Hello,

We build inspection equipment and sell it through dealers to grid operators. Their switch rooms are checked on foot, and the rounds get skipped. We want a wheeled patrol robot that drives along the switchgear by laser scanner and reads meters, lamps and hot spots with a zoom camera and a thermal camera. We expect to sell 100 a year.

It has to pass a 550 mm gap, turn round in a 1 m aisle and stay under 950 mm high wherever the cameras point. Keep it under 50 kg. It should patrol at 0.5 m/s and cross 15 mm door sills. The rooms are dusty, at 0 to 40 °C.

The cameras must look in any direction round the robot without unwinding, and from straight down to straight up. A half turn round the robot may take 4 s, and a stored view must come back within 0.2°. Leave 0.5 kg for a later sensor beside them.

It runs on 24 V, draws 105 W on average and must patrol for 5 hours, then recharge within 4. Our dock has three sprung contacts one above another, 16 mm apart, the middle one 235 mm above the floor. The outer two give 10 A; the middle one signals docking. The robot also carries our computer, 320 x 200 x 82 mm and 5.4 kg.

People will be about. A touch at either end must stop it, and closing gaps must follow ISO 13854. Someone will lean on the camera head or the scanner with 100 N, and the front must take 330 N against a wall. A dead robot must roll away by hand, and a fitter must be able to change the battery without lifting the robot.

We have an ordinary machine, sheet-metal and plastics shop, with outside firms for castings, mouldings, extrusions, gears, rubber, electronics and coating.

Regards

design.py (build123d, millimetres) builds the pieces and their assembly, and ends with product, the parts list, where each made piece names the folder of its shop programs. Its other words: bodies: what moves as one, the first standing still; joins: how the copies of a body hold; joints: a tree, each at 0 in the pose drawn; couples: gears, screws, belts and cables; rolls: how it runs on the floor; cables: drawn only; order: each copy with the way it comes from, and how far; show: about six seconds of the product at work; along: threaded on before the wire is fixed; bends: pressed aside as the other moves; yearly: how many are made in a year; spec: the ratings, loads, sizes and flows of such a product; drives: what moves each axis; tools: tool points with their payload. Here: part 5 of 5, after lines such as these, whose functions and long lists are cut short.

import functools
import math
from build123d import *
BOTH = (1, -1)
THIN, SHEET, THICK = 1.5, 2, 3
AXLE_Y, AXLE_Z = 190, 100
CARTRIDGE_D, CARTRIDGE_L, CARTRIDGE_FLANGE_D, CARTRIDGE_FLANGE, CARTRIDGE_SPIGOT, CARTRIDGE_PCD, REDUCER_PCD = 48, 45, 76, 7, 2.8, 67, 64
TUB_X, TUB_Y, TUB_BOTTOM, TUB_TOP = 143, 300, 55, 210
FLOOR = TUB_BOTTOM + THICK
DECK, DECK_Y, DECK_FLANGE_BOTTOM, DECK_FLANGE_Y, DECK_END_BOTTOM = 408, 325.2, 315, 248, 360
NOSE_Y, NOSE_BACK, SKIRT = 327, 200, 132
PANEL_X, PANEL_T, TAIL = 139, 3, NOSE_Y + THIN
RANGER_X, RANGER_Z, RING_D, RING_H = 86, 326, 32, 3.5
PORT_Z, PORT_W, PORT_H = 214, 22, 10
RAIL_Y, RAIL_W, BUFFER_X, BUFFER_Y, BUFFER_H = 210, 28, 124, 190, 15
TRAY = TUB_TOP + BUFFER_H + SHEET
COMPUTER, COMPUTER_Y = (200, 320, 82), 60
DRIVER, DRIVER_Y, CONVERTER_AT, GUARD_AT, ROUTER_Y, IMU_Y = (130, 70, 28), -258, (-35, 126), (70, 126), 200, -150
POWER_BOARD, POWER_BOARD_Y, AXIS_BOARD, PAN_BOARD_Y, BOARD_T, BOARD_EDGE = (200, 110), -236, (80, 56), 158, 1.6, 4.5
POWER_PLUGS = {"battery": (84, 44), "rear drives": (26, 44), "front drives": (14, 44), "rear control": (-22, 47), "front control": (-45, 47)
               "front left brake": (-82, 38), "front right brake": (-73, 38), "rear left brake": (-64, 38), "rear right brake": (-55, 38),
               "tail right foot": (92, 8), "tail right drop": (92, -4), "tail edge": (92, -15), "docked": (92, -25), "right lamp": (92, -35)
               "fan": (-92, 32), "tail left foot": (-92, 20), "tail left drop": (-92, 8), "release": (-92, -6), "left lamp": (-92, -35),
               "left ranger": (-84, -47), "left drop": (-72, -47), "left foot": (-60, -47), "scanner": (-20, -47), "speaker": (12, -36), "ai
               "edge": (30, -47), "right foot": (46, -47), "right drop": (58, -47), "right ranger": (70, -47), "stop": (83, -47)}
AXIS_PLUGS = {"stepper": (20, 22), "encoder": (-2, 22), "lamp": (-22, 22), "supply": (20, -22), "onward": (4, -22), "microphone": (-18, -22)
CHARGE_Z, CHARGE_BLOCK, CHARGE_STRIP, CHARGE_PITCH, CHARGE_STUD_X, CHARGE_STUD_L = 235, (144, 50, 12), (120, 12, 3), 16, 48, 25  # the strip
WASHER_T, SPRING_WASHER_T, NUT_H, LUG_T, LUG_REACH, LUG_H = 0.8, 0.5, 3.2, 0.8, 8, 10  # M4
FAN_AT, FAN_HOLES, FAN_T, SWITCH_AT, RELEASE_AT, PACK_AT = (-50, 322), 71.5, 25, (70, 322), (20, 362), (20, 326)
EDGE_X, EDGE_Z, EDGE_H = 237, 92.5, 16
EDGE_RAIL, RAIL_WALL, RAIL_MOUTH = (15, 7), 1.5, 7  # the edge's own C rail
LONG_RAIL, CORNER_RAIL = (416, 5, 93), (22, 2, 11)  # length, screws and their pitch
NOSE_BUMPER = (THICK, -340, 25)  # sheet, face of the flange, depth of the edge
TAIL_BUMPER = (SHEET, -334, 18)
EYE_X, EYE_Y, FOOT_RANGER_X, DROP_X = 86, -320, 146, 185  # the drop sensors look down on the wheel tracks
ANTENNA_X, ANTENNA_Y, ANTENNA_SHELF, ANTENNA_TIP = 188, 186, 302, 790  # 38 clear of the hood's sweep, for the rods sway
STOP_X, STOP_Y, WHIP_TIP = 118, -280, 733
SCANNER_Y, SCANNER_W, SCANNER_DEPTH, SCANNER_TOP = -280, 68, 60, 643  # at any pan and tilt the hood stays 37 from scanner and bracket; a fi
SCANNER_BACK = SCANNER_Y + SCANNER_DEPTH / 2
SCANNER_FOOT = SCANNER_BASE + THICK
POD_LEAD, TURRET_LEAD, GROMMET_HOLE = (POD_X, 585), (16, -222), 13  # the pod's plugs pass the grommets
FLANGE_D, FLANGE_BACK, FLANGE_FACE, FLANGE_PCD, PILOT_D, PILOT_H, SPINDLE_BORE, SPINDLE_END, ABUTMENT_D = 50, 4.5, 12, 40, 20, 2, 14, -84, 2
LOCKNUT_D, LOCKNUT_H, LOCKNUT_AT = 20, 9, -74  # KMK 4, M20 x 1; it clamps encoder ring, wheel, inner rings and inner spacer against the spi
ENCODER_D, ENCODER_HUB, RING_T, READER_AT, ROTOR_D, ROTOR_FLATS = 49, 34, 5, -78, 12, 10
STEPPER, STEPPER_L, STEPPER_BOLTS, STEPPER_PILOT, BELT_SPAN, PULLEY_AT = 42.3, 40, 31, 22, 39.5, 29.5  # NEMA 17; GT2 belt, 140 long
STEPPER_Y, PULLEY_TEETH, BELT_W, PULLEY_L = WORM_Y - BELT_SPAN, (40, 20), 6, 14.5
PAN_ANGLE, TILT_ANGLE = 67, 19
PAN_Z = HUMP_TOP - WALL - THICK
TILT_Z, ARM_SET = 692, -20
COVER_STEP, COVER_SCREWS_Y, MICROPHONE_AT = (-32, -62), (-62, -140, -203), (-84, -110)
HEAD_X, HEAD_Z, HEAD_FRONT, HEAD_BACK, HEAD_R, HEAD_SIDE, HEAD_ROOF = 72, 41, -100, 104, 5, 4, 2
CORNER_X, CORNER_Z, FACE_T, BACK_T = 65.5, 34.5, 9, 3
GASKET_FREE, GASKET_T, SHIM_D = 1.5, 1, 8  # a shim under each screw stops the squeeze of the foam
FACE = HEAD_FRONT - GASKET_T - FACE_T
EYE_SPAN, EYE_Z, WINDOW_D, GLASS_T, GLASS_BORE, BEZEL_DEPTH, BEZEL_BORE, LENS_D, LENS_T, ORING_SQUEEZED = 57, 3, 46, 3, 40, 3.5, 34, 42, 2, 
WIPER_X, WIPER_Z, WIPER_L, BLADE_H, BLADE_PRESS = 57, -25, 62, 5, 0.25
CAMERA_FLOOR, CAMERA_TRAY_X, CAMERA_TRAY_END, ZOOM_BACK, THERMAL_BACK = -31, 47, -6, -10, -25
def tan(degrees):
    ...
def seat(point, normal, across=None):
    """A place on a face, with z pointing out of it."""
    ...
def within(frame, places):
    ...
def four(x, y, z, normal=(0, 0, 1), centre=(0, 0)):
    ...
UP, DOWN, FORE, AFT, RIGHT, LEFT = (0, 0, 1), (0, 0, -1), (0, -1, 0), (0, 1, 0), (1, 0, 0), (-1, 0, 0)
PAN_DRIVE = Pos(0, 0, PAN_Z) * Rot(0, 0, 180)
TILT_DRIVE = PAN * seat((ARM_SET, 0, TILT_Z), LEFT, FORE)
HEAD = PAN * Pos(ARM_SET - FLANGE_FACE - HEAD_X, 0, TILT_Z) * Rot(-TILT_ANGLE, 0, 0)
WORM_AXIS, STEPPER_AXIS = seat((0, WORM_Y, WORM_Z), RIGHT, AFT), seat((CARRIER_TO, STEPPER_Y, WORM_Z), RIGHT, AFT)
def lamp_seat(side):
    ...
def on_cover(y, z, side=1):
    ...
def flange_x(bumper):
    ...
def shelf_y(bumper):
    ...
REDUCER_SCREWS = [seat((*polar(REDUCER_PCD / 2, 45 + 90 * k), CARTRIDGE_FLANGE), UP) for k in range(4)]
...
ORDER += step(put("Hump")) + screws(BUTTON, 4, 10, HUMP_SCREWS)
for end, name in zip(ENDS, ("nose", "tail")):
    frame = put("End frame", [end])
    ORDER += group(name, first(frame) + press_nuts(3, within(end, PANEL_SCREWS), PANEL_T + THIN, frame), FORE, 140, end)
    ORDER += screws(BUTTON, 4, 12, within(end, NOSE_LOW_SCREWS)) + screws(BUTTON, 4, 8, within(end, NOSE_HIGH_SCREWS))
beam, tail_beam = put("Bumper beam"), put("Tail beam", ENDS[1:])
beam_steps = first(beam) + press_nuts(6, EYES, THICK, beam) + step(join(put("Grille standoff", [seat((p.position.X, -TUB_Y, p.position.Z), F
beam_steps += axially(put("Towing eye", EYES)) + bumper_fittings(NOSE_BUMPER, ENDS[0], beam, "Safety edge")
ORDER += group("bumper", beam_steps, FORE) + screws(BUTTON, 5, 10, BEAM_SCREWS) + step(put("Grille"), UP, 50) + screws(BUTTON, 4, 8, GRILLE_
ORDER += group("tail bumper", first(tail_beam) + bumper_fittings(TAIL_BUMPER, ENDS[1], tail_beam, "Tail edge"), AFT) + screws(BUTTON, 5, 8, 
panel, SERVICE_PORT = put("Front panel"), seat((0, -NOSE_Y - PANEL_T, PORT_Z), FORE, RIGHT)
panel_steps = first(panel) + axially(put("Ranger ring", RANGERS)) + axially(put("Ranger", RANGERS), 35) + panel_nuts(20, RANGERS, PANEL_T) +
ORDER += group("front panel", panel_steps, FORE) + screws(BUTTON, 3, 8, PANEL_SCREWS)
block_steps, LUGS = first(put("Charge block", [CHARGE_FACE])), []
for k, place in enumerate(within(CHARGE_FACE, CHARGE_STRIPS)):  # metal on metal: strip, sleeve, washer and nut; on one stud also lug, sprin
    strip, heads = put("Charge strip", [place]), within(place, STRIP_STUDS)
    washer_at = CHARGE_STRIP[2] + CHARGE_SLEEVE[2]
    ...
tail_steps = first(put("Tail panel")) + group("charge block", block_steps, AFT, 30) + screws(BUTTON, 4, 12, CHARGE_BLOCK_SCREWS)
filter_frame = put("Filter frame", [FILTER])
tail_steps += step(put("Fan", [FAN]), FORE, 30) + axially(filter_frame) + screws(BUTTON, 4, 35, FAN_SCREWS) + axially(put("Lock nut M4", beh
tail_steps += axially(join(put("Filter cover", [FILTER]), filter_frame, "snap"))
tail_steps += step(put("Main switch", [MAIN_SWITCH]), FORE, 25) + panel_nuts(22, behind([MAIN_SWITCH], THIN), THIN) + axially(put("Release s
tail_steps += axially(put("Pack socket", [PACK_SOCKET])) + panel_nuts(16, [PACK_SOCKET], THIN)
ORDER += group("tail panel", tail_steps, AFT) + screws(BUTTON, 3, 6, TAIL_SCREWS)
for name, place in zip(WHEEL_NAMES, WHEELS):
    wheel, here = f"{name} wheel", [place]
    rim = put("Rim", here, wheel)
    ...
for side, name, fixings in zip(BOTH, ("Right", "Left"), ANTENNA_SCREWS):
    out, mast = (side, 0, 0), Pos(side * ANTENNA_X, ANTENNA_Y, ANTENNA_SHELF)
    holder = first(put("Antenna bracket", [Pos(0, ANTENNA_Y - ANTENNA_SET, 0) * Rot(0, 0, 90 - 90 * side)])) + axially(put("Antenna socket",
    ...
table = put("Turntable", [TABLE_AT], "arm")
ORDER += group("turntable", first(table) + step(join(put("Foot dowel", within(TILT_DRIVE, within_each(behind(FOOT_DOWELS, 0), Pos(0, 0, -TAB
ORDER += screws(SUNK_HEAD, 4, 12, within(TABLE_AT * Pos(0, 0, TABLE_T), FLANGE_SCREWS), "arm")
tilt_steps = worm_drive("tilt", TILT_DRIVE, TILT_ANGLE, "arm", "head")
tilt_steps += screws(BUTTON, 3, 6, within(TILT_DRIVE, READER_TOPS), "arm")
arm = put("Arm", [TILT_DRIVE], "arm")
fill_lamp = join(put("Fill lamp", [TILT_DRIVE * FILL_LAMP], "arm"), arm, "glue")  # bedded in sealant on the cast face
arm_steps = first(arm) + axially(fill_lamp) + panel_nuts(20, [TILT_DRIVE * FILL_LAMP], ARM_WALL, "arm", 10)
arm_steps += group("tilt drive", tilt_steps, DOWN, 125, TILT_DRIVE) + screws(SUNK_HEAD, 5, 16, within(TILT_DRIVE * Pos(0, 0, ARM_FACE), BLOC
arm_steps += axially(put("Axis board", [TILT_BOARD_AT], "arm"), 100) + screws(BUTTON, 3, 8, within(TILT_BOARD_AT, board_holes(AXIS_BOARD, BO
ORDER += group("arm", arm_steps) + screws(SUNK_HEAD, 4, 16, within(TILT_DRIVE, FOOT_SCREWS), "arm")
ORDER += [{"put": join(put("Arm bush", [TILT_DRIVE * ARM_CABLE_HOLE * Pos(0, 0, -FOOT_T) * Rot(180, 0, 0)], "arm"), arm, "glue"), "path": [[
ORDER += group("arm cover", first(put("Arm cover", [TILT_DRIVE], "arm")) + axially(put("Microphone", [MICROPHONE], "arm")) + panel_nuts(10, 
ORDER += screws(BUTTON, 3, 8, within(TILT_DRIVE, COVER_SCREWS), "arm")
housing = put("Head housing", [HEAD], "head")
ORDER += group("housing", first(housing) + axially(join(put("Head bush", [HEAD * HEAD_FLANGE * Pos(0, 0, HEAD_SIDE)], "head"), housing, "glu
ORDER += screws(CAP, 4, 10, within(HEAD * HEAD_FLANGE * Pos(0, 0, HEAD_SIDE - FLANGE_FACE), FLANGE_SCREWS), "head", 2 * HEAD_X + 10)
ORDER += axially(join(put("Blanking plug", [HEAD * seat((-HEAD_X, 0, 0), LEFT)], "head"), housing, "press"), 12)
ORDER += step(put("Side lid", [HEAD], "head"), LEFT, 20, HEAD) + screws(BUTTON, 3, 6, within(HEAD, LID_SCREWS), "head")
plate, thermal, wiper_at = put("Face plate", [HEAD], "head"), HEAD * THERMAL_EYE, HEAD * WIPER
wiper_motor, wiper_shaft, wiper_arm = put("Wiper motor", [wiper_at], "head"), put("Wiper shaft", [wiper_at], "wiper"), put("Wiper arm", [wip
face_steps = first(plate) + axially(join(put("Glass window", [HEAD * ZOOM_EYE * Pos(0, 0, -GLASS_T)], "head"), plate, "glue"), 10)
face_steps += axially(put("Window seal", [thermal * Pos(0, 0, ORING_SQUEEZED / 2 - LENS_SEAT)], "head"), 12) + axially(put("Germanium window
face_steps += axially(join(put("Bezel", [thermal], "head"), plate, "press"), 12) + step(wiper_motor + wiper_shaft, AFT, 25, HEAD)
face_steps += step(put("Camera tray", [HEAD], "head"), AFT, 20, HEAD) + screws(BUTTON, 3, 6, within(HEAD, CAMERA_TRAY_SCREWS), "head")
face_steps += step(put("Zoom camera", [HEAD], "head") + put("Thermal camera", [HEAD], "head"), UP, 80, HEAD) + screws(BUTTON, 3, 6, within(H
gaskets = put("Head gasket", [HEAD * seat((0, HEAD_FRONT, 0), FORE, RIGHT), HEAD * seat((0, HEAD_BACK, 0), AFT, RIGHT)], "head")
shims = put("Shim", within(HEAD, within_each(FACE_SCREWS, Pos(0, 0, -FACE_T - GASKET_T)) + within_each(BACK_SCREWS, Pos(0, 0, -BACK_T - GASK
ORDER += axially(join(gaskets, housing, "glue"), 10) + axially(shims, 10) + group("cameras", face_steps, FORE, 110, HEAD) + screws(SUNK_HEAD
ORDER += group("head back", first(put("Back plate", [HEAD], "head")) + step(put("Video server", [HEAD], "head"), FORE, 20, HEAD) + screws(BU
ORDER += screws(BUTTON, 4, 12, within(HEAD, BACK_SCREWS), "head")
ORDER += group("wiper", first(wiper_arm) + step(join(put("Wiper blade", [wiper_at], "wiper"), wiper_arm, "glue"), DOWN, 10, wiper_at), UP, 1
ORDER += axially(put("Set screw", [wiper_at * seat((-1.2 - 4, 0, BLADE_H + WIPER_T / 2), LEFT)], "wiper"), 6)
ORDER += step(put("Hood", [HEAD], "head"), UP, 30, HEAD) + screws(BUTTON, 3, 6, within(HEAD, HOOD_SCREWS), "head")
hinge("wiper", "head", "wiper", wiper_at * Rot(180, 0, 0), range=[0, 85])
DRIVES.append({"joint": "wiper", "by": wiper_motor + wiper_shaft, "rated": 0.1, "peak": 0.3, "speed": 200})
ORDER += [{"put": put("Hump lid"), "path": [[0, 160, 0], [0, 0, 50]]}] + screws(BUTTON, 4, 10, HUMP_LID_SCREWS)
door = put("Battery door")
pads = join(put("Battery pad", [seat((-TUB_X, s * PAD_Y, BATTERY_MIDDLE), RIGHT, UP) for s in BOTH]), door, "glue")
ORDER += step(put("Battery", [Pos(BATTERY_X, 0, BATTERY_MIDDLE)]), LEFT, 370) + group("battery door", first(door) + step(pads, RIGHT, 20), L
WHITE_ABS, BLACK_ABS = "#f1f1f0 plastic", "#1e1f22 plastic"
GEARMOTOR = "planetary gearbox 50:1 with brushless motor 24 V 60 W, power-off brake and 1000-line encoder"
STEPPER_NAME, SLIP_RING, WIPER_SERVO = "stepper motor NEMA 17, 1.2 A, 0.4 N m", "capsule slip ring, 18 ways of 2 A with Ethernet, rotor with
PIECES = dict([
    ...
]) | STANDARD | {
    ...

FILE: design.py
    "Charge stud": {"bought": f"STUD M4x{CHARGE_STUD_L}"}, "Washer M4": {"bought": "ISO7089 M4", "finish": "brass"}, "Nut M4": {"bought": "ISO4032 M4", "finish": "brass"}, "Spring washer M4": {"bought": "DIN137 M4"},
    "Charge sleeve": bought("brass spacer sleeve 4.3 x 7 x 11", 2.2, "brass", material="brass C360"), "Ring lug": bought("angled ring lug M4 for 1.5 mm2, tinned copper", 1.2, "nickel", material="copper"),
    "Worm wheel": bought("throated bronze worm wheel, module 1, 50 teeth, for a single-start worm of 16; hub 36, 17.5 long, bore 22 H7 with keyway 6 JS9 x 2.8 to DIN 6885-1", 182, "bronze", material="phosphor bronze"),
    "Tapping screw": {"bought": "TAPPING 2.9x13"}, "Flange dowel": {"bought": "ISO2338 3x10"}, "Foot dowel": {"bought": "ISO2338 4x14"}, "Window seal": {"bought": "ORING 39x1.5"},
    "Wheel key": bought("parallel key DIN 6885 A 6 x 6 x 22", 6, "steel", material="steel C45"), "Gear key": bought("low parallel key DIN 6885-3 A 6 x 4 x 22", 3.9, "steel", material="steel C45"),
    "Wheel seal": bought("shaft seal 25 x 35 x 7", 7, "black rubber", material="rubber NBR"), "Axis seal": bought("shaft seal 30 x 37 x 4", 3, "black rubber", material="rubber NBR"),
    "Retaining ring": bought("single-turn spiral retaining ring without lugs, for a bore of 37", 4, "blackened steel", material="spring steel", flexible=True),
    **{name: bought(f"aluminium C rail 15 x 7 for the safety edge, cut to {length} and drilled", grams, "black anodised aluminium", material="aluminium 6063-T6")
       for name, length, grams in (("Edge rail", LONG_RAIL[0], 52), ("Corner rail", CORNER_RAIL[0], 2.7))},
    "Locknut": bought("bearing locknut KMK 4, M20 x 1, with locking insert", 30, "steel", thread(LOCKNUT_D, LOCKNUT_AT, LOCKNUT_AT - LOCKNUT_H, 1)),
    "Lock washer": bought("serrated lock washer for M6, 6.4 x 10 x 0.9", 0.3, "blackened steel", material="spring steel"), "Shim": bought("shim washer DIN 988, 4 x 8 x 1", 0.3, "steel"),
    "Grommet": bought("rubber grommet for a 13 mm hole in 3 mm", 1, "black rubber", material="rubber EPDM"), "Turret grommet": bought("push-in sleeve grommet for a 13 mm hole in up to 6 mm", 1, "black rubber", material="rubber EPDM"),
    "Blanking plug": bought("rubber blanking plug for a 48 mm hole", 5, "black rubber", material="rubber EPDM"), "Wire saddle": bought("self-adhesive wire saddle 18 x 9", 1, "white plastic"),
    "Arm bush": bought("polyamide flanged bush 17 x 20, cut to 14", 2, "black plastic"), "Head bush": bought("polyamide flanged bush 17 x 20, cut to 2", 0.5, "black plastic"),
    "Towing eye": bought("eye bolt M6", 22, "stainless steel", thread(6, 0, -9, male=True)),
    "Buffer": bought("rubber buffer 15 x 15, M4 stud and M4 thread", 7, "black rubber", thread(4, 0, -SPACER_STUD, male=True), thread(4, BUFFER_H, BUFFER_H - 5)),
    "Reducer case": bought(GEARMOTOR, 330, "steel", *tapped(REDUCER_SCREWS, 5, CARTRIDGE_FLANGE + THICK, 8)), "Reducer carrier": bought(GEARMOTOR, 150, "steel"), "Reducer sun": bought(GEARMOTOR, 8, "steel"),
    "Motor stator": bought(GEARMOTOR, 310, "black paint"), "Motor rotor": bought(GEARMOTOR, 110, "steel"),
    "Brake coil": bought(GEARMOTOR, 130, "zinc steel"), "Brake disc": bought(GEARMOTOR, 12, "dark grey plastic"), "Motor encoder": bought(GEARMOTOR, 25, "black plastic"),
    "Stepper": bought(STEPPER_NAME, 210, "black paint", *tapped(four(STEPPER_BOLTS / 2, STEPPER_BOLTS / 2, 0), 3, 0, 4.5)), "Stepper rotor": bought(STEPPER_NAME, 70, "steel"),
    **{name: bought(f"GT2 pulley, {teeth} teeth, bore {bore}", grams, "aluminium", *tapped([seat((PULLEY_HUB_R, 0, PULLEY_SCREW_AT), RIGHT)], 3, 0, PULLEY_HUB_R - bore / 2))
       for name, teeth, bore, grams in (("Worm pulley", PULLEY_TEETH[0], 6, 13), ("Motor pulley", PULLEY_TEETH[1], 5, 5))},
    "Belt": bought("toothed belt GT2, 140 x 6", 1, "black rubber", material="rubber CR"),
    "Encoder ring": bought("magnetic ring 22 x 49 on an aluminium hub with a 6 mm keyway, for a 14-bit absolute encoder", 46, "dark grey plastic"), "Read head": bought("encoder read head 5 V, SSI", 5, "green plastic"),
    "Slip ring": bought(SLIP_RING, 22, "black plastic"), "Slip ring rotor": bought(SLIP_RING, 10, "black plastic"),
    "Battery": bought("lithium iron phosphate battery 25.6 V 25 Ah with protection board, 40 A fuse, thermistor, coulomb counter on CAN and its own charge poles", 5500, "#27406b plastic"),

    "Battery socket": bought("floating drawer socket for the battery, 50 A, with charge and signal poles", 60, "black plastic", *tapped(SOCKET_SCREWS, 4, THICK, 9)),
    "Charge guard": bought("ideal diode module 60 V 20 A with 15 A fuse", 55, "black plastic"),
    "Motor driver": bought("dual brushless motor driver 24 V, 2 x 10 A, with CAN, logic supply and an enable for each direction, without which it brakes the motor", 280, "black anodised aluminium", *tapped(DRIVER_SCREWS, 4, THICK, 9)),
    "Converter": bought("DC converter 24 V to 12 V, 8 A", 230, "aluminium"), "Computer": bought("fanless computer 12 V 45 W, 320 x 200 x 82", 5400, "dark grey paint"),
    "Router": bought("radio router with Ethernet switch and 433 MHz receiver, 12 V 6 W", 210, "black paint", *tapped([seat((p.position.X, 0, 0), UP) for p in ROUTER_SCREWS], 4, 0, 8)),
    "Inertial unit": bought("inertial unit 5 V, USB", 35, "#c85a1e paint"),
    "Fan": bought("fan 80 x 25, 24 V 2 W", 75, "black plastic"),
    **{name: bought("snap-on filter guard for an 80 mm fan, with washable mat", grams, "black plastic") for name, grams in (("Filter frame", 8), ("Filter cover", 17))},
    "Pack socket": bought("two-pole panel socket 16 mm with cap, 24 V 3 A", 18, "black plastic", thread(16, 0, -12, 1, True)),
    "Ranger": bought("ultrasonic ranger M20, 5 V", 20, "#4d6fd0 plastic", thread(20, 0, -20, 1, True)),
    "Service port": bought("snap-in panel USB socket", 6, "#d8d8da plastic"),
    "Stop button": bought("latching emergency stop button 22 mm, two normally closed contacts, 24 V 3 A", 45, "#c0202a plastic", thread(22, 0, -14, 1.5, True)),
    "Main switch": bought("rotary battery switch 22 mm, 32 V 50 A", 85, "black plastic", thread(22, 6, -THIN, 1.5, True)),
    "Release switch": bought("key switch 16 mm, changeover, 24 V 3 A", 22, "chrome", thread(16, 0, -12, 1, True)),
    "Whip antenna": bought("whip antenna 433 MHz on a cone base", 45, WHITE_ABS, thread(12, 0, -12, 1, True)),
    "Antenna socket": bought("bulkhead antenna base M16, with an M10 socket", 30, "nickel", thread(16, 0, -12, 1, True), thread(10, SOCKET_H, SOCKET_H - 11, 1)),
    "Rod antenna": bought("glass-fibre rod antenna 2.4 GHz on a spring foot", 120, "#9b9bb0 plastic", thread(10, SOCKET_H, SOCKET_H - 9, 1, True)),
    "Marker lamp": bought("LED marker lamp 24 V 1 W", 10, "#3a3036 plastic", thread(10, 0, -12, 1, True)),
    "Foot ranger": bought("side-looking ultrasonic ranger M12, 5 V", 25, "chrome", thread(12, 0, -10, 1, True)),
    "Drop sensor": bought("infrared drop sensor M12, 5 V", 8, "black plastic", thread(12, 0, -10, 1, True)),
    **{name: bought(f"switching safety edge of foam rubber, {depth} deep, with clip foot, two corners and 8k2 end resistor, 5 V", grams, "black rubber", material="rubber EPDM")
       for name, depth, grams in (("Safety edge", NOSE_BUMPER[2], 140), ("Tail edge", TAIL_BUMPER[2], 100))},
    "Laser scanner": bought("laser scanner 270 degrees, 24 V 8 W, Ethernet", 750, "#15171a plastic", *tapped(within(Pos(0, -SCANNER_Y, -SCANNER_FOOT), SCANNER_SCREWS), 4, THICK, 10)),
    "Loudspeaker": bought("loudspeaker 34 mm, 8 ohm 2 W", 14, "black plastic"), "Air sensor": bought("air temperature and humidity sensor 5 V", 2, "white plastic"),
    "Fill lamp": bought("LED fill lamp 24 V 3 W", 18, "#343a2c plastic", thread(20, 0, -11, 1, True)),
    "Microphone": bought("ultrasonic microphone for partial discharge, 5 V", 12, WHITE_ABS, thread(10, 0, -9, 1, True)),
    "Zoom camera": bought("zoom camera block 1080p 30x, 12 V 4 W", 260, "black paint", *tapped(CAMERA_SCREWS[:2], 3, SHEET, 5.5)),
    "Thermal camera": bought("thermal camera core 640 x 480, 12 V 2 W", 150, "black paint", *tapped(CAMERA_SCREWS[2:], 3, SHEET, 5.5)),
    "Video server": bought("two-channel video server 24 V 4 W with camera supply, and a servo output on a supply of its own", 140, "aluminium", *tapped(SERVER_SCREWS, 4, BACK_T, 8)),
    "Glass window": bought("coated glass window 46 x 3", 12, "#20263a glass", material="glass"), "Germanium window": bought("germanium window 42 x 2", 15, "#7f8db4 glass"),
    "Wiper motor": bought(WIPER_SERVO, 14, "steel", thread(8, -1, -FACE_T, 0.75, True)), "Wiper shaft": bought(WIPER_SERVO, 2, "steel"),
    "Wiper blade": bought("necked wiper rubber, 42 long", 1, "black rubber", material="rubber EPDM"),
}

# Supply:
#   24 V     battery, 25.6 V 25 Ah (29.2 V on charge), through its socket and the main switch to the power board; 4 mm2, 28 A at the peak; it reports its charge on CAN
#   charge   strips, by stud, brass sleeve and ring lug, through the charge guard (diode, 15 A fuse) to the battery's own charge poles, so the main switch cuts off all else; 1.5 mm2, 10 A
#   drives   24 V behind the 30 A fuse and two relays in series; 2.5 mm2 to each of the two drivers, 12 A at the peak
#            each contact of the stop button holds one relay in; the 47 ohm precharge has a relay of its own in the second loop, and the controller proves all three at each start, stop and docking
#            towed, the motors feed the battery through a diode across each relay, which holds the rail to 31 V
#   motors   from the drives rail, behind a 2 A fuse: pan stepper, tilt stepper and wiper; so either contact of the stop button cuts all seven drives
#   wheels   each driver serves its axle: motor lead with Hall wires (1 mm2, 6 A) and encoder lead to each gearmotor; its control lead has CAN, logic supply and the two enables
#   brakes   power board, 0.25 A each, held at half voltage; either contact of the stop button cuts their current and both enables, by wire
#   edges    a pressed edge, or a cut or crushed lead, takes both enables from both drivers and closes the brakes, by wire; the controller can then ask back only the direction away from it
#   release  2 A fuse ahead of the load disconnect, key switch in the tail: one way it feeds the stop button, the other the four brakes (1 A), so that the dead robot rolls
#            an outside 24 V pack at the tail's socket feeds the same switch, with a 2 A fuse in its lead; its minus runs back in the release lead, and a diode on the power board keeps its current out of the empty battery
#   shut off with 15 % left the controller opens the load disconnect; 0.7 mA remain, so the 96 Wh keep the release alive for months. The main switch or the dock closes it again
#   24 V aux behind the 10 A fuse and the load disconnect: converter, 3 A on 1.5 mm2; and, each with its own fuse, mast 0.7 A (1.5 A), scanner 0.35 A (1 A), fan, lamps, drivers' logic and 5 V 0.5 A (1.5 A)
#   12 V     converter, 8 A: computer 3.8 A, router 0.5 A
#   frame    tied to the minus rail at one point, by a lead from the converter to its screw in the tub
#   5 V      power board, 1 A: rangers, drop sensors, edges, air sensor and loudspeaker; the inertial unit and the service port hang on the computer's USB
#   pan      axis board on the deck: stepper 1.2 A a phase, read head; it passes mast and motors rails, CAN and Ethernet to the slip ring
#   tilt     axis board in the arm: stepper, read head, fill lamp, microphone; the leads from slip ring and head end here, in plugs of 8 x 5 that pass the spindles
#   head     video server: supply and video lead to each camera, servo lead to the wiper
#   energy   computer, radio, scanner, fan and head 77 W; driving 13; brakes 6; steppers, off at rest, 3; lamps, relays and logic 6: 105 W, 5.2 h from 85 % of 640 Wh
#            on the dock 2.8 A of the 10 feed the robot, and the rest puts 21 Ah back in 3 h
# Each cable is drawn as one round lead with all its cores, ending at its socket; its plug and the slack for unplugging are left off
CABLES = []
POWER, SIGNAL, NETWORK, PLAIN = "#d2601a plastic", "grey plastic", "#2f62b0 plastic", "black rubber"


def run(d, corners, body="chassis", frame=Location()):
    """Points and headings along straight runs, joined by bends of a little over three diameters."""
    at = [(frame * Pos(corner)).position for corner in corners]
    ways = [(b - a).normalized() for a, b in zip(at, at[1:])]
    points = [(at[0], ways[0])]
    for corner, before, after in zip(at[1:], ways, ways[1:]):
        leg = (3 * d + 1) * tan(before.get_angle(after) / 2)
        points += [(corner - before * leg, before), (corner + after * leg, after)]
    return [[body, [round(v, 2) for v in p], [round(v, 4) for v in heading]] for p, heading in points + [(at[-1], ways[-1])]]


def cable(d, finish, *corners, body="chassis", frame=Location(), then=()):
    CABLES.append({"d": d, "finish": finish, "through": run(d, corners, body, frame) + (run(d, then, "head", HEAD) if then else [])})


def into(board, plugs, name, z, pin=(0, 0)):
    """The last two corners of a lead that comes down onto a plug from the height z."""
    x, y, top = spot(board, (plugs[name][0] + pin[0], plugs[name][1] + pin[1], BOARD_T))
    return (x, y, z), (x, y, top)


to_power, to_pan, to_tilt = (functools.partial(into, *board) for board in ((POWER_BOARD_AT, POWER_PLUGS), (PAN_BOARD_AT, AXIS_PLUGS), (TILT_BOARD, AXIS_PLUGS)))
PORTS_Z, PORTS_FRONT, PORTS_BACK = TRAY + 42, COMPUTER_Y - COMPUTER[1] / 2 - 4, COMPUTER_Y + COMPUTER[1] / 2 + 4
RADIO_Z, RADIO_FRONT, RADIO_BACK, CONVERTER_TOP, LANE_X = DECK - 15, ROUTER_Y - 39, ROUTER_Y + 39, FLOOR + 25, COMPUTER[0] / 2 + SADDLE_H
WALL_LANE_X, FLOOR_LANE_Z = TUB_X - SHEET - SADDLE_H, TRAY - SHEET - SADDLE_H
SOCKET_LEADS_X, SWITCH_BACK, SLIP_BOTTOM, LUG_ENDS = TUB_X - 20, TAIL - 42, PAN_Z + SLIP_TOP - SLIP_L, [spot(lug, (LUG_REACH, 0, LUG_H)) for lug in LUGS]

# Battery and charging
cable(8, POWER, (SOCKET_LEADS_X, 26, SOCKET_TOP), (SOCKET_LEADS_X, 26, 190), (75, 150, 190), (75, 254, 190), (75, 254, SWITCH_AT[1] - 10), (75, SWITCH_BACK, SWITCH_AT[1] - 10))
cable(8, POWER, (62, SWITCH_BACK, SWITCH_AT[1] + 10), (62, 245, SWITCH_AT[1] + 10), (WALL_LANE_X, 150, WALL_LANE_Z), (WALL_LANE_X, -135, WALL_LANE_Z), *to_power("battery", WALL_LANE_Z))
cable(3, SIGNAL, (SOCKET_LEADS_X, -26, SOCKET_TOP), (SOCKET_LEADS_X, -26, 190), (60, -140, 190), (-64, -160, 190), (-64, -160, 258), *to_power("battery data", 258))
x, y = GUARD_AT
cable(5, POWER, (x + 10, y - 10, CONVERTER_TOP), (x + 10, y - 10, 184), (SOCKET_LEADS_X, 0, 184), (SOCKET_LEADS_X, 0, SOCKET_TOP))
for k in BOTH:  # the outer strips; the middle one tells that the robot is docked
    lug, lane = LUG_ENDS[1 + k], 290 - 5 * k
    cable(3, POWER, lug, (lug[0], lane, lug[2]), (x - 10 + 4 * k, lane, 174), (x - 10 + 4 * k, y + 10, 174), (x - 10 + 4 * k, y + 10, CONVERTER_TOP))

# Converter and computer
x, y = CONVERTER_AT
cable(4, POWER, (x + 25, y, CONVERTER_TOP), (x + 25, y, FLOOR_LANE_Z), (FLOOR_LANE_X + 6, 115, FLOOR_LANE_Z), (FLOOR_LANE_X + 6, -160, FLOOR_LANE_Z), (FLOOR_LANE_X + 6, -160, 256), *to_power("converter", 256))
cable(4, POWER, (-14, y + 15, CONVERTER_TOP), (-14, y + 15, 200), (-14, 272, 200), (-14, 272, PORTS_Z), (-14, PORTS_BACK, PORTS_Z))
cable(3, POWER, (-28, y + 15, CONVERTER_TOP), (-28, y + 15, 200), (-28, 272, 200), (-28, 272, RADIO_Z), (-28, RADIO_BACK, RADIO_Z))
x, y, z = spot(CONVERTER_SCREWS[1], (0, 0, SCREW_HEADS[BUTTON][4][1]))
cable(3, "#7fae2e plastic", (x + 22, y, CONVERTER_TOP), (x + 22, y, CONVERTER_TOP + 12), (x, y, CONVERTER_TOP + 12), (x, y, z))  # frame bond
cable(5, NETWORK, (14, RADIO_BACK, RADIO_Z), (14, 272, RADIO_Z), (14, 272, PORTS_Z), (14, PORTS_BACK, PORTS_Z))
cable(3, SIGNAL, (-70, PORTS_FRONT, PORTS_Z), (-70, -135, PORTS_Z), *to_power("computer", PORTS_Z))
cable(4, PLAIN, spot(SERVICE_PORT, (0, 0, -16)), (0, -140, PORT_Z), (14, -140, PORTS_Z), (14, PORTS_FRONT, PORTS_Z))
cable(3, PLAIN, (-14, IMU_Y, DECK - SHEET - 14), (-14, IMU_Y, PORTS_Z), (-14, PORTS_FRONT, PORTS_Z))
cable(3, PLAIN, spot(WHIP, (0, 0, -12)), (-STOP_X, STOP_Y, WALL_LANE_Z), (-WALL_LANE_X, -260, WALL_LANE_Z), (-WALL_LANE_X, 110, WALL_LANE_Z), (-38, 140, WALL_LANE_Z), (-38, 140, RADIO_Z), (-38, RADIO_FRONT, RADIO_Z))

# Drivers and wheels
inner, outer = DRIVER_Y + DRIVER_TERMINALS, DRIVER_Y - DRIVER_TERMINALS
cable(6, POWER, (12, outer, DRIVER_TOP), (12, outer, 200), (12, -152, 200), (12, -152, 270), *to_power("front drives", 270))
cable(5, SIGNAL, (-45, outer, DRIVER_TOP), (-45, outer, 200), (-45, -152, 200), (-45, -152, 264), *to_power("front control", 264))
for d, finish, x, y, plug, z in ((6, POWER, FLOOR_LANE_X, -150, "rear drives", 276), (5, SIGNAL, FLOOR_LANE_X - 6, -144, "rear control", 284)):
    cable(d, finish, (x, -outer, DRIVER_TOP), (x, -outer, 190), (x, 60 + COMPUTER_Y, 190), (x, 25 + COMPUTER_Y, FLOOR_LANE_Z), (x, y, FLOOR_LANE_Z), (x, y, z), *to_power(plug, z))
for s, side in zip(BOTH, ("right", "left")):
    for end in BOTH:  # motor and encoder
        for d, finish, plug in zip((6, 4), (POWER, SIGNAL), GEARMOTOR_PLUGS[::2]):
            x, y = s * (TUB_X + plug), -end * AXLE_Y
            terminal = s * min(abs(x), DRIVER[0] / 2 - 8)
            cable(d, finish, (terminal, end * inner, DRIVER_TOP), (terminal, end * inner, 155), (x, y, 155), (x, y, AXLE_Z + GEARMOTOR_PLUG_TOP))
    x, top, lane, riser = s * (TUB_X + GEARMOTOR_PLUGS[1]), AXLE_Z + GEARMOTOR_PLUG_TOP, 3 * s - FLOOR_LANE_X, POWER_PLUGS[f"front {side} brake"][0]  # the brakes hang on the power board
    cable(3, PLAIN, (x, -AXLE_Y, top), (x, -AXLE_Y, 172 + 4 * s), (riser, -168, 172 + 4 * s), (riser, -168, 256), *to_power(f"front {side} brake", 256))
    cable(3, PLAIN, (x, AXLE_Y, top), (x, AXLE_Y, 180), (lane, 50 + COMPUTER_Y, 190), (lane, 25 + COMPUTER_Y, FLOOR_LANE_Z), (lane, -140, FLOOR_LANE_Z), (lane, -140, 272), *to_power(f"rear {side} brake", 272))

# Nose: stop button, edge, sensors, lamps and antennas
cable(4, SIGNAL, spot(STOP_BUTTON, (0, 0, -42)), (STOP_X, STOP_Y, 345), *to_power("stop", 345))
for s, side in zip(BOTH, ("right", "left")):
    cable(3, SIGNAL, (s * RANGER_X, 26 - NOSE_Y - PANEL_T, RANGER_Z), (s * RANGER_X, -293, RANGER_Z - 6), *to_power(f"{side} ranger", 300))
    cable(4, PLAIN, spot(lamp_seat(s), (0, 0, -12)), spot(lamp_seat(s), (0, 0, -28)), (s * 172, -172, 302), (s * 100, -172, 302), *to_power(f"{side} lamp", 302))
    cable(3, PLAIN, (s * ANTENNA_X, ANTENNA_Y, ANTENNA_SHELF - 12), (s * ANTENNA_X, ANTENNA_Y, 272), (s * 120, ANTENNA_Y, 272), (s * 120, ANTENNA_Y, RADIO_Z), (s * 90, ROUTER_Y, RADIO_Z), (s * 59, ROUTER_Y, RADIO_Z))


def from_shelf(s, end, foot_z, drop_z):
    """Corners of the leads of a foot ranger and a drop sensor, up behind the panel to those heights; end is 1 at the nose and -1 at the tail."""
    y, behind_ranger = end * shelf_y(NOSE_BUMPER if end > 0 else TAIL_BUMPER), -end * (TUB_Y + 6)
    return ([(s * (FOOT_RANGER_X - 8), y, 118), (s * 114, y, 118), (s * 114, y, foot_z)],
            [(s * (DROP_X - 7), y + end * 4, 90), (s * 164, behind_ranger, 90), (s * 112, behind_ranger, 90), (s * 112, behind_ranger, drop_z)])


def from_edge(bumper, end, x, z):
    """Corners of an edge's lead: in through the beam's open corner, along its front flange, and up behind the panel."""
    corner, (t, face, _), deep = flange_x(bumper), bumper, EDGE_RAIL[1]
    gap, lane, y, low = end * (face + 4), end * (face + t + 5), end * shelf_y(bumper), EDGE_Z - 4
    return (corner + deep, gap, low), (corner - 6, gap, low), (corner - 16, lane, low), (x + 30, lane, low), (x, y, low), (x, y, z)


cable(3, PLAIN, *from_edge(NOSE_BUMPER, 1, 30, 262), *to_power("edge", 262))
for s, side in zip(BOTH, ("right", "left")):
    foot, drop = from_shelf(s, 1, 268, 260)
    cable(3, PLAIN, *foot, *to_power(f"{side} foot", 268))
    cable(3, PLAIN, *drop, *to_power(f"{side} drop", 260))


def from_tail(s, plug, level, *corners):
    """A lead from the tail, in the saddles on a side of the computer."""
    z = LANE_Z + 4 * level
    cable(3, PLAIN, *corners, (s * LANE_X, 262, z), (s * LANE_X, -180, z), *to_power(plug, z))


for s, side, level in zip(BOTH, ("right", "left"), (-1.5, -0.5)):
    foot, drop = from_shelf(s, -1, LANE_Z + 4 * level + 4, LANE_Z + 4 * level)
    from_tail(s, f"tail {side} foot", level + 1, *foot)
    from_tail(s, f"tail {side} drop", level, *drop)
from_tail(1, "tail edge", 1.5, *from_edge(TAIL_BUMPER, -1, 90, LANE_Z + 6))
from_tail(1, "docked", 0.5, LUG_ENDS[1], (LUG_ENDS[1][0], 303, CHARGE_Z), (96, 294, CHARGE_Z), (96, 294, LANE_Z + 2))
from_tail(-1, "fan", -1.5, (-76, NOSE_Y - FAN_T, 287), (-76, 288, 287))
from_tail(-1, "release", 1.5, spot(RELEASE_SWITCH, (-3.5, 0, -28)), (RELEASE_AT[0] - 3.5, 286, RELEASE_AT[1]), (-60, 280, 320))
cable(3, POWER, spot(PACK_SOCKET, (3.5, 0, -18)), (PACK_AT[0] + 3.5, 284, PACK_AT[1]), (RELEASE_AT[0] + 3.5, 284, RELEASE_AT[1]), spot(RELEASE_SWITCH, (3.5, 0, -28)))

# Down from the turret
cable(3, POWER, (-4, SCANNER_Y, SCANNER_FOOT - 14), (-4, SCANNER_Y, 470), (-20, -208, 440), (-20, -208, 362), *to_power("scanner", 335))
cable(5, NETWORK, (3, SCANNER_Y, SCANNER_FOOT - 14), (3, SCANNER_Y, 470), (14, -208, 440), (14, -208, 330), (42, -146, 330), (42, -146, PORTS_Z), (42, PORTS_FRONT, PORTS_Z))
for s, plug, start in ((-1.9, "speaker", spot(SPEAKER, (0, 0, 7))), (1.9, "air", spot(AIR_SENSOR, (0, 0, 8)))):
    x, z = POD_LEAD[0] - s, POD_LEAD[1]
    cable(3, PLAIN, start, (start[0], start[1] + 11, start[2]), (x, SCANNER_BACK - 12, z), (x, SCANNER_BACK + 16, z), (TURRET_LEAD[0] - s, TURRET_LEAD[1], 535 + s), (TURRET_LEAD[0] - s, TURRET_LEAD[1], 480),
          (40 - s, -208, 440), (40 - s, -208, 362), *to_power(plug, 338 + 3 * s))

# Pan: the leads pass under the rear cross member and up through the deck's windows; they end on both sides of the slip ring
STEPPER_PLUG, READER_PLUG = STEPPER_AXIS * Pos(0, -STEPPER / 2 - 5, 5.5 - STEPPER_L), Pos(0, 24, READER_AT - BOARD_T - 4)
x, y, z = spot(PAN_DRIVE * STEPPER_PLUG)
cable(3, POWER, (x, y, z), (x, y, 350), (84, 145, 350), (84, 145, 434), *to_pan("stepper", 434))
x, y, z = spot(PAN_DRIVE * READER_PLUG, (0, 4, 2))
cable(3, SIGNAL, (x, y, z), (x, y - 7, z - 5), (-66, -60, 346), (-66, 145, 346), (-66, 145, 440), *to_pan("encoder", 440))
cable(5, POWER, *to_power("pan", 342)[::-1], (70, -110, 342), (70, 140, 342), (70, 140, 438), *to_pan("supply", 438))
cable(4, POWER, (3, 0, SLIP_BOTTOM), (3, 0, 312), (58, 150, 312), (58, 150, 432), (30, 150, 432), *to_pan("onward", 432))
cable(4, NETWORK, (-3, 0, SLIP_BOTTOM), (-3, 0, 312), (-80, 152, 312), (-80, 152, 430), *to_pan("network out", 430))
cable(4, NETWORK, *to_pan("network in", 432)[::-1], (-57, 135, 432), (-57, 135, 366), (-14, 133, 366), (-14, 133, RADIO_Z), (-14, RADIO_FRONT, RADIO_Z))

# Arm and head: two sleeves of loose, fine wires run side by side through each spindle; the tilt twists them along their free 400 mm
in_arm, in_head = functools.partial(cable, body="arm", frame=TILT_DRIVE), functools.partial(cable, body="head", frame=HEAD)
ROTOR_TOP, LOOP_Z, SERVER_FRONT = PAN_Z + ROTOR_END - TILT_Z, SPINDLE_END - 14, HEAD_BACK + GASKET_T - 30
in_arm(4, POWER, (-3, ROTOR_TOP, ARM_SET), (-3, -208, ARM_SET), (-20, -196, -52), *to_tilt("supply", -52))
in_arm(4, NETWORK, (3, ROTOR_TOP, ARM_SET), (3, -208, ARM_SET), (26, -196, -46), *to_tilt("network in", -46))
in_arm(4, POWER, *to_tilt("onward", LOOP_Z)[::-1], (-3, 0, LOOP_Z), (-3, 0, SPINDLE_END), then=[(HEAD_X - 2, 3, 0), (32, 3, 0), (32, SERVER_FRONT, 0)])
in_arm(4, NETWORK, *to_tilt("network out", LOOP_Z)[::-1], (3, -100, LOOP_Z), (3, 0, LOOP_Z), (3, 0, SPINDLE_END), then=[(HEAD_X - 2, -3, 0), (12, -3, 0), (12, SERVER_FRONT, 0)])
x, y, z = spot(STEPPER_PLUG)
in_arm(3, POWER, (x, y, z), (x, y, z - 11), *to_tilt("stepper", z - 11))
in_arm(3, SIGNAL, spot(READER_PLUG), (0, 24, -94), (22, 20, -94), (22, -96, -92), *to_tilt("encoder", -66))
in_arm(3, SIGNAL, spot(FILL_LAMP, (0, 0, -11)), (31, 10, -76), (34, -10, -86), (34, -105, -86), *to_tilt("lamp", -60))
in_arm(3, PLAIN, spot(on_cover(*MICROPHONE_AT), (0, 0, -9)), spot(on_cover(*MICROPHONE_AT), (0, 0, -20)), (38, -172, -110), *to_tilt("microphone", -80))
for s, back in zip(BOTH, (ZOOM_BACK, THERMAL_BACK)):
    x = s * EYE_SPAN / 2
    in_head(3, SIGNAL, (x, back + 3, 18), (x, back + 20, 18), (x - s * 14, 35, 28), (x, SERVER_FRONT - 15, 18), (x, SERVER_FRONT, 18))
in_head(3, PLAIN, (WIPER_X, FACE + FACE_T + 26, WIPER_Z), (WIPER_X, 25, WIPER_Z), (-10, 55, -4), (-10, SERVER_FRONT, -4))

product = {
    "name": "Substation inspection robot",
    "yearly": 100,
    "pieces": PIECES,
    "bodies": BODIES,
    "joins": JOINS,
    "joints": JOINTS,
    "couples": COUPLES,
    "drives": DRIVES,
    "bends": [["Wiper blade-1", "Face plate-1"], ["Wiper blade-1", "Glass window-1"]],
    "rolls": {"along": list(FORE), "wheels": TYRES},
    "tools": [{"on": "Face plate-1", "at": spot(HEAD, (0, FACE, EYE_Z)), "payload_kg": 0.5}],
    "cables": CABLES,
    "order": ORDER,
    "show": [{"move": {"roll": 500, "pan": -PAN_ANGLE, "tilt": -TILT_ANGLE}, "seconds": 1.5}, {"move": {"pan": -90 - PAN_ANGLE, "tilt": 45}, "seconds": 1.5}, {"move": {"tilt": -50}, "seconds": 1},
             {"move": {"pan": 90 - PAN_ANGLE, "tilt": 10, "wiper": 85}, "seconds": 2}, {"move": {"roll": 900, "pan": 0, "tilt": 0, "wiper": 0}, "seconds": 1.5}],
    # Loads: a hand's push on the head and on the scanner, and all the wheels' grip against the bumper.
    "spec": {"grams": 37000, "volts": 24, "watts": 105, "run_hours": 5,
             "loads": [{"on": "Head housing-1", "newtons": 100, "way": way(HEAD, RIGHT), "at": spot(HEAD, (-HEAD_X, HEAD_FRONT + 10, 0))},
                       {"on": "Laser scanner-1", "newtons": 100, "way": list(AFT), "at": [0, SCANNER_Y - SCANNER_DEPTH / 2, SCANNER_FOOT + 92]},
                       {"on": "Bumper beam-1", "newtons": 330, "way": list(AFT), "at": [0, NOSE_BUMPER[1], EDGE_Z]}]},
}
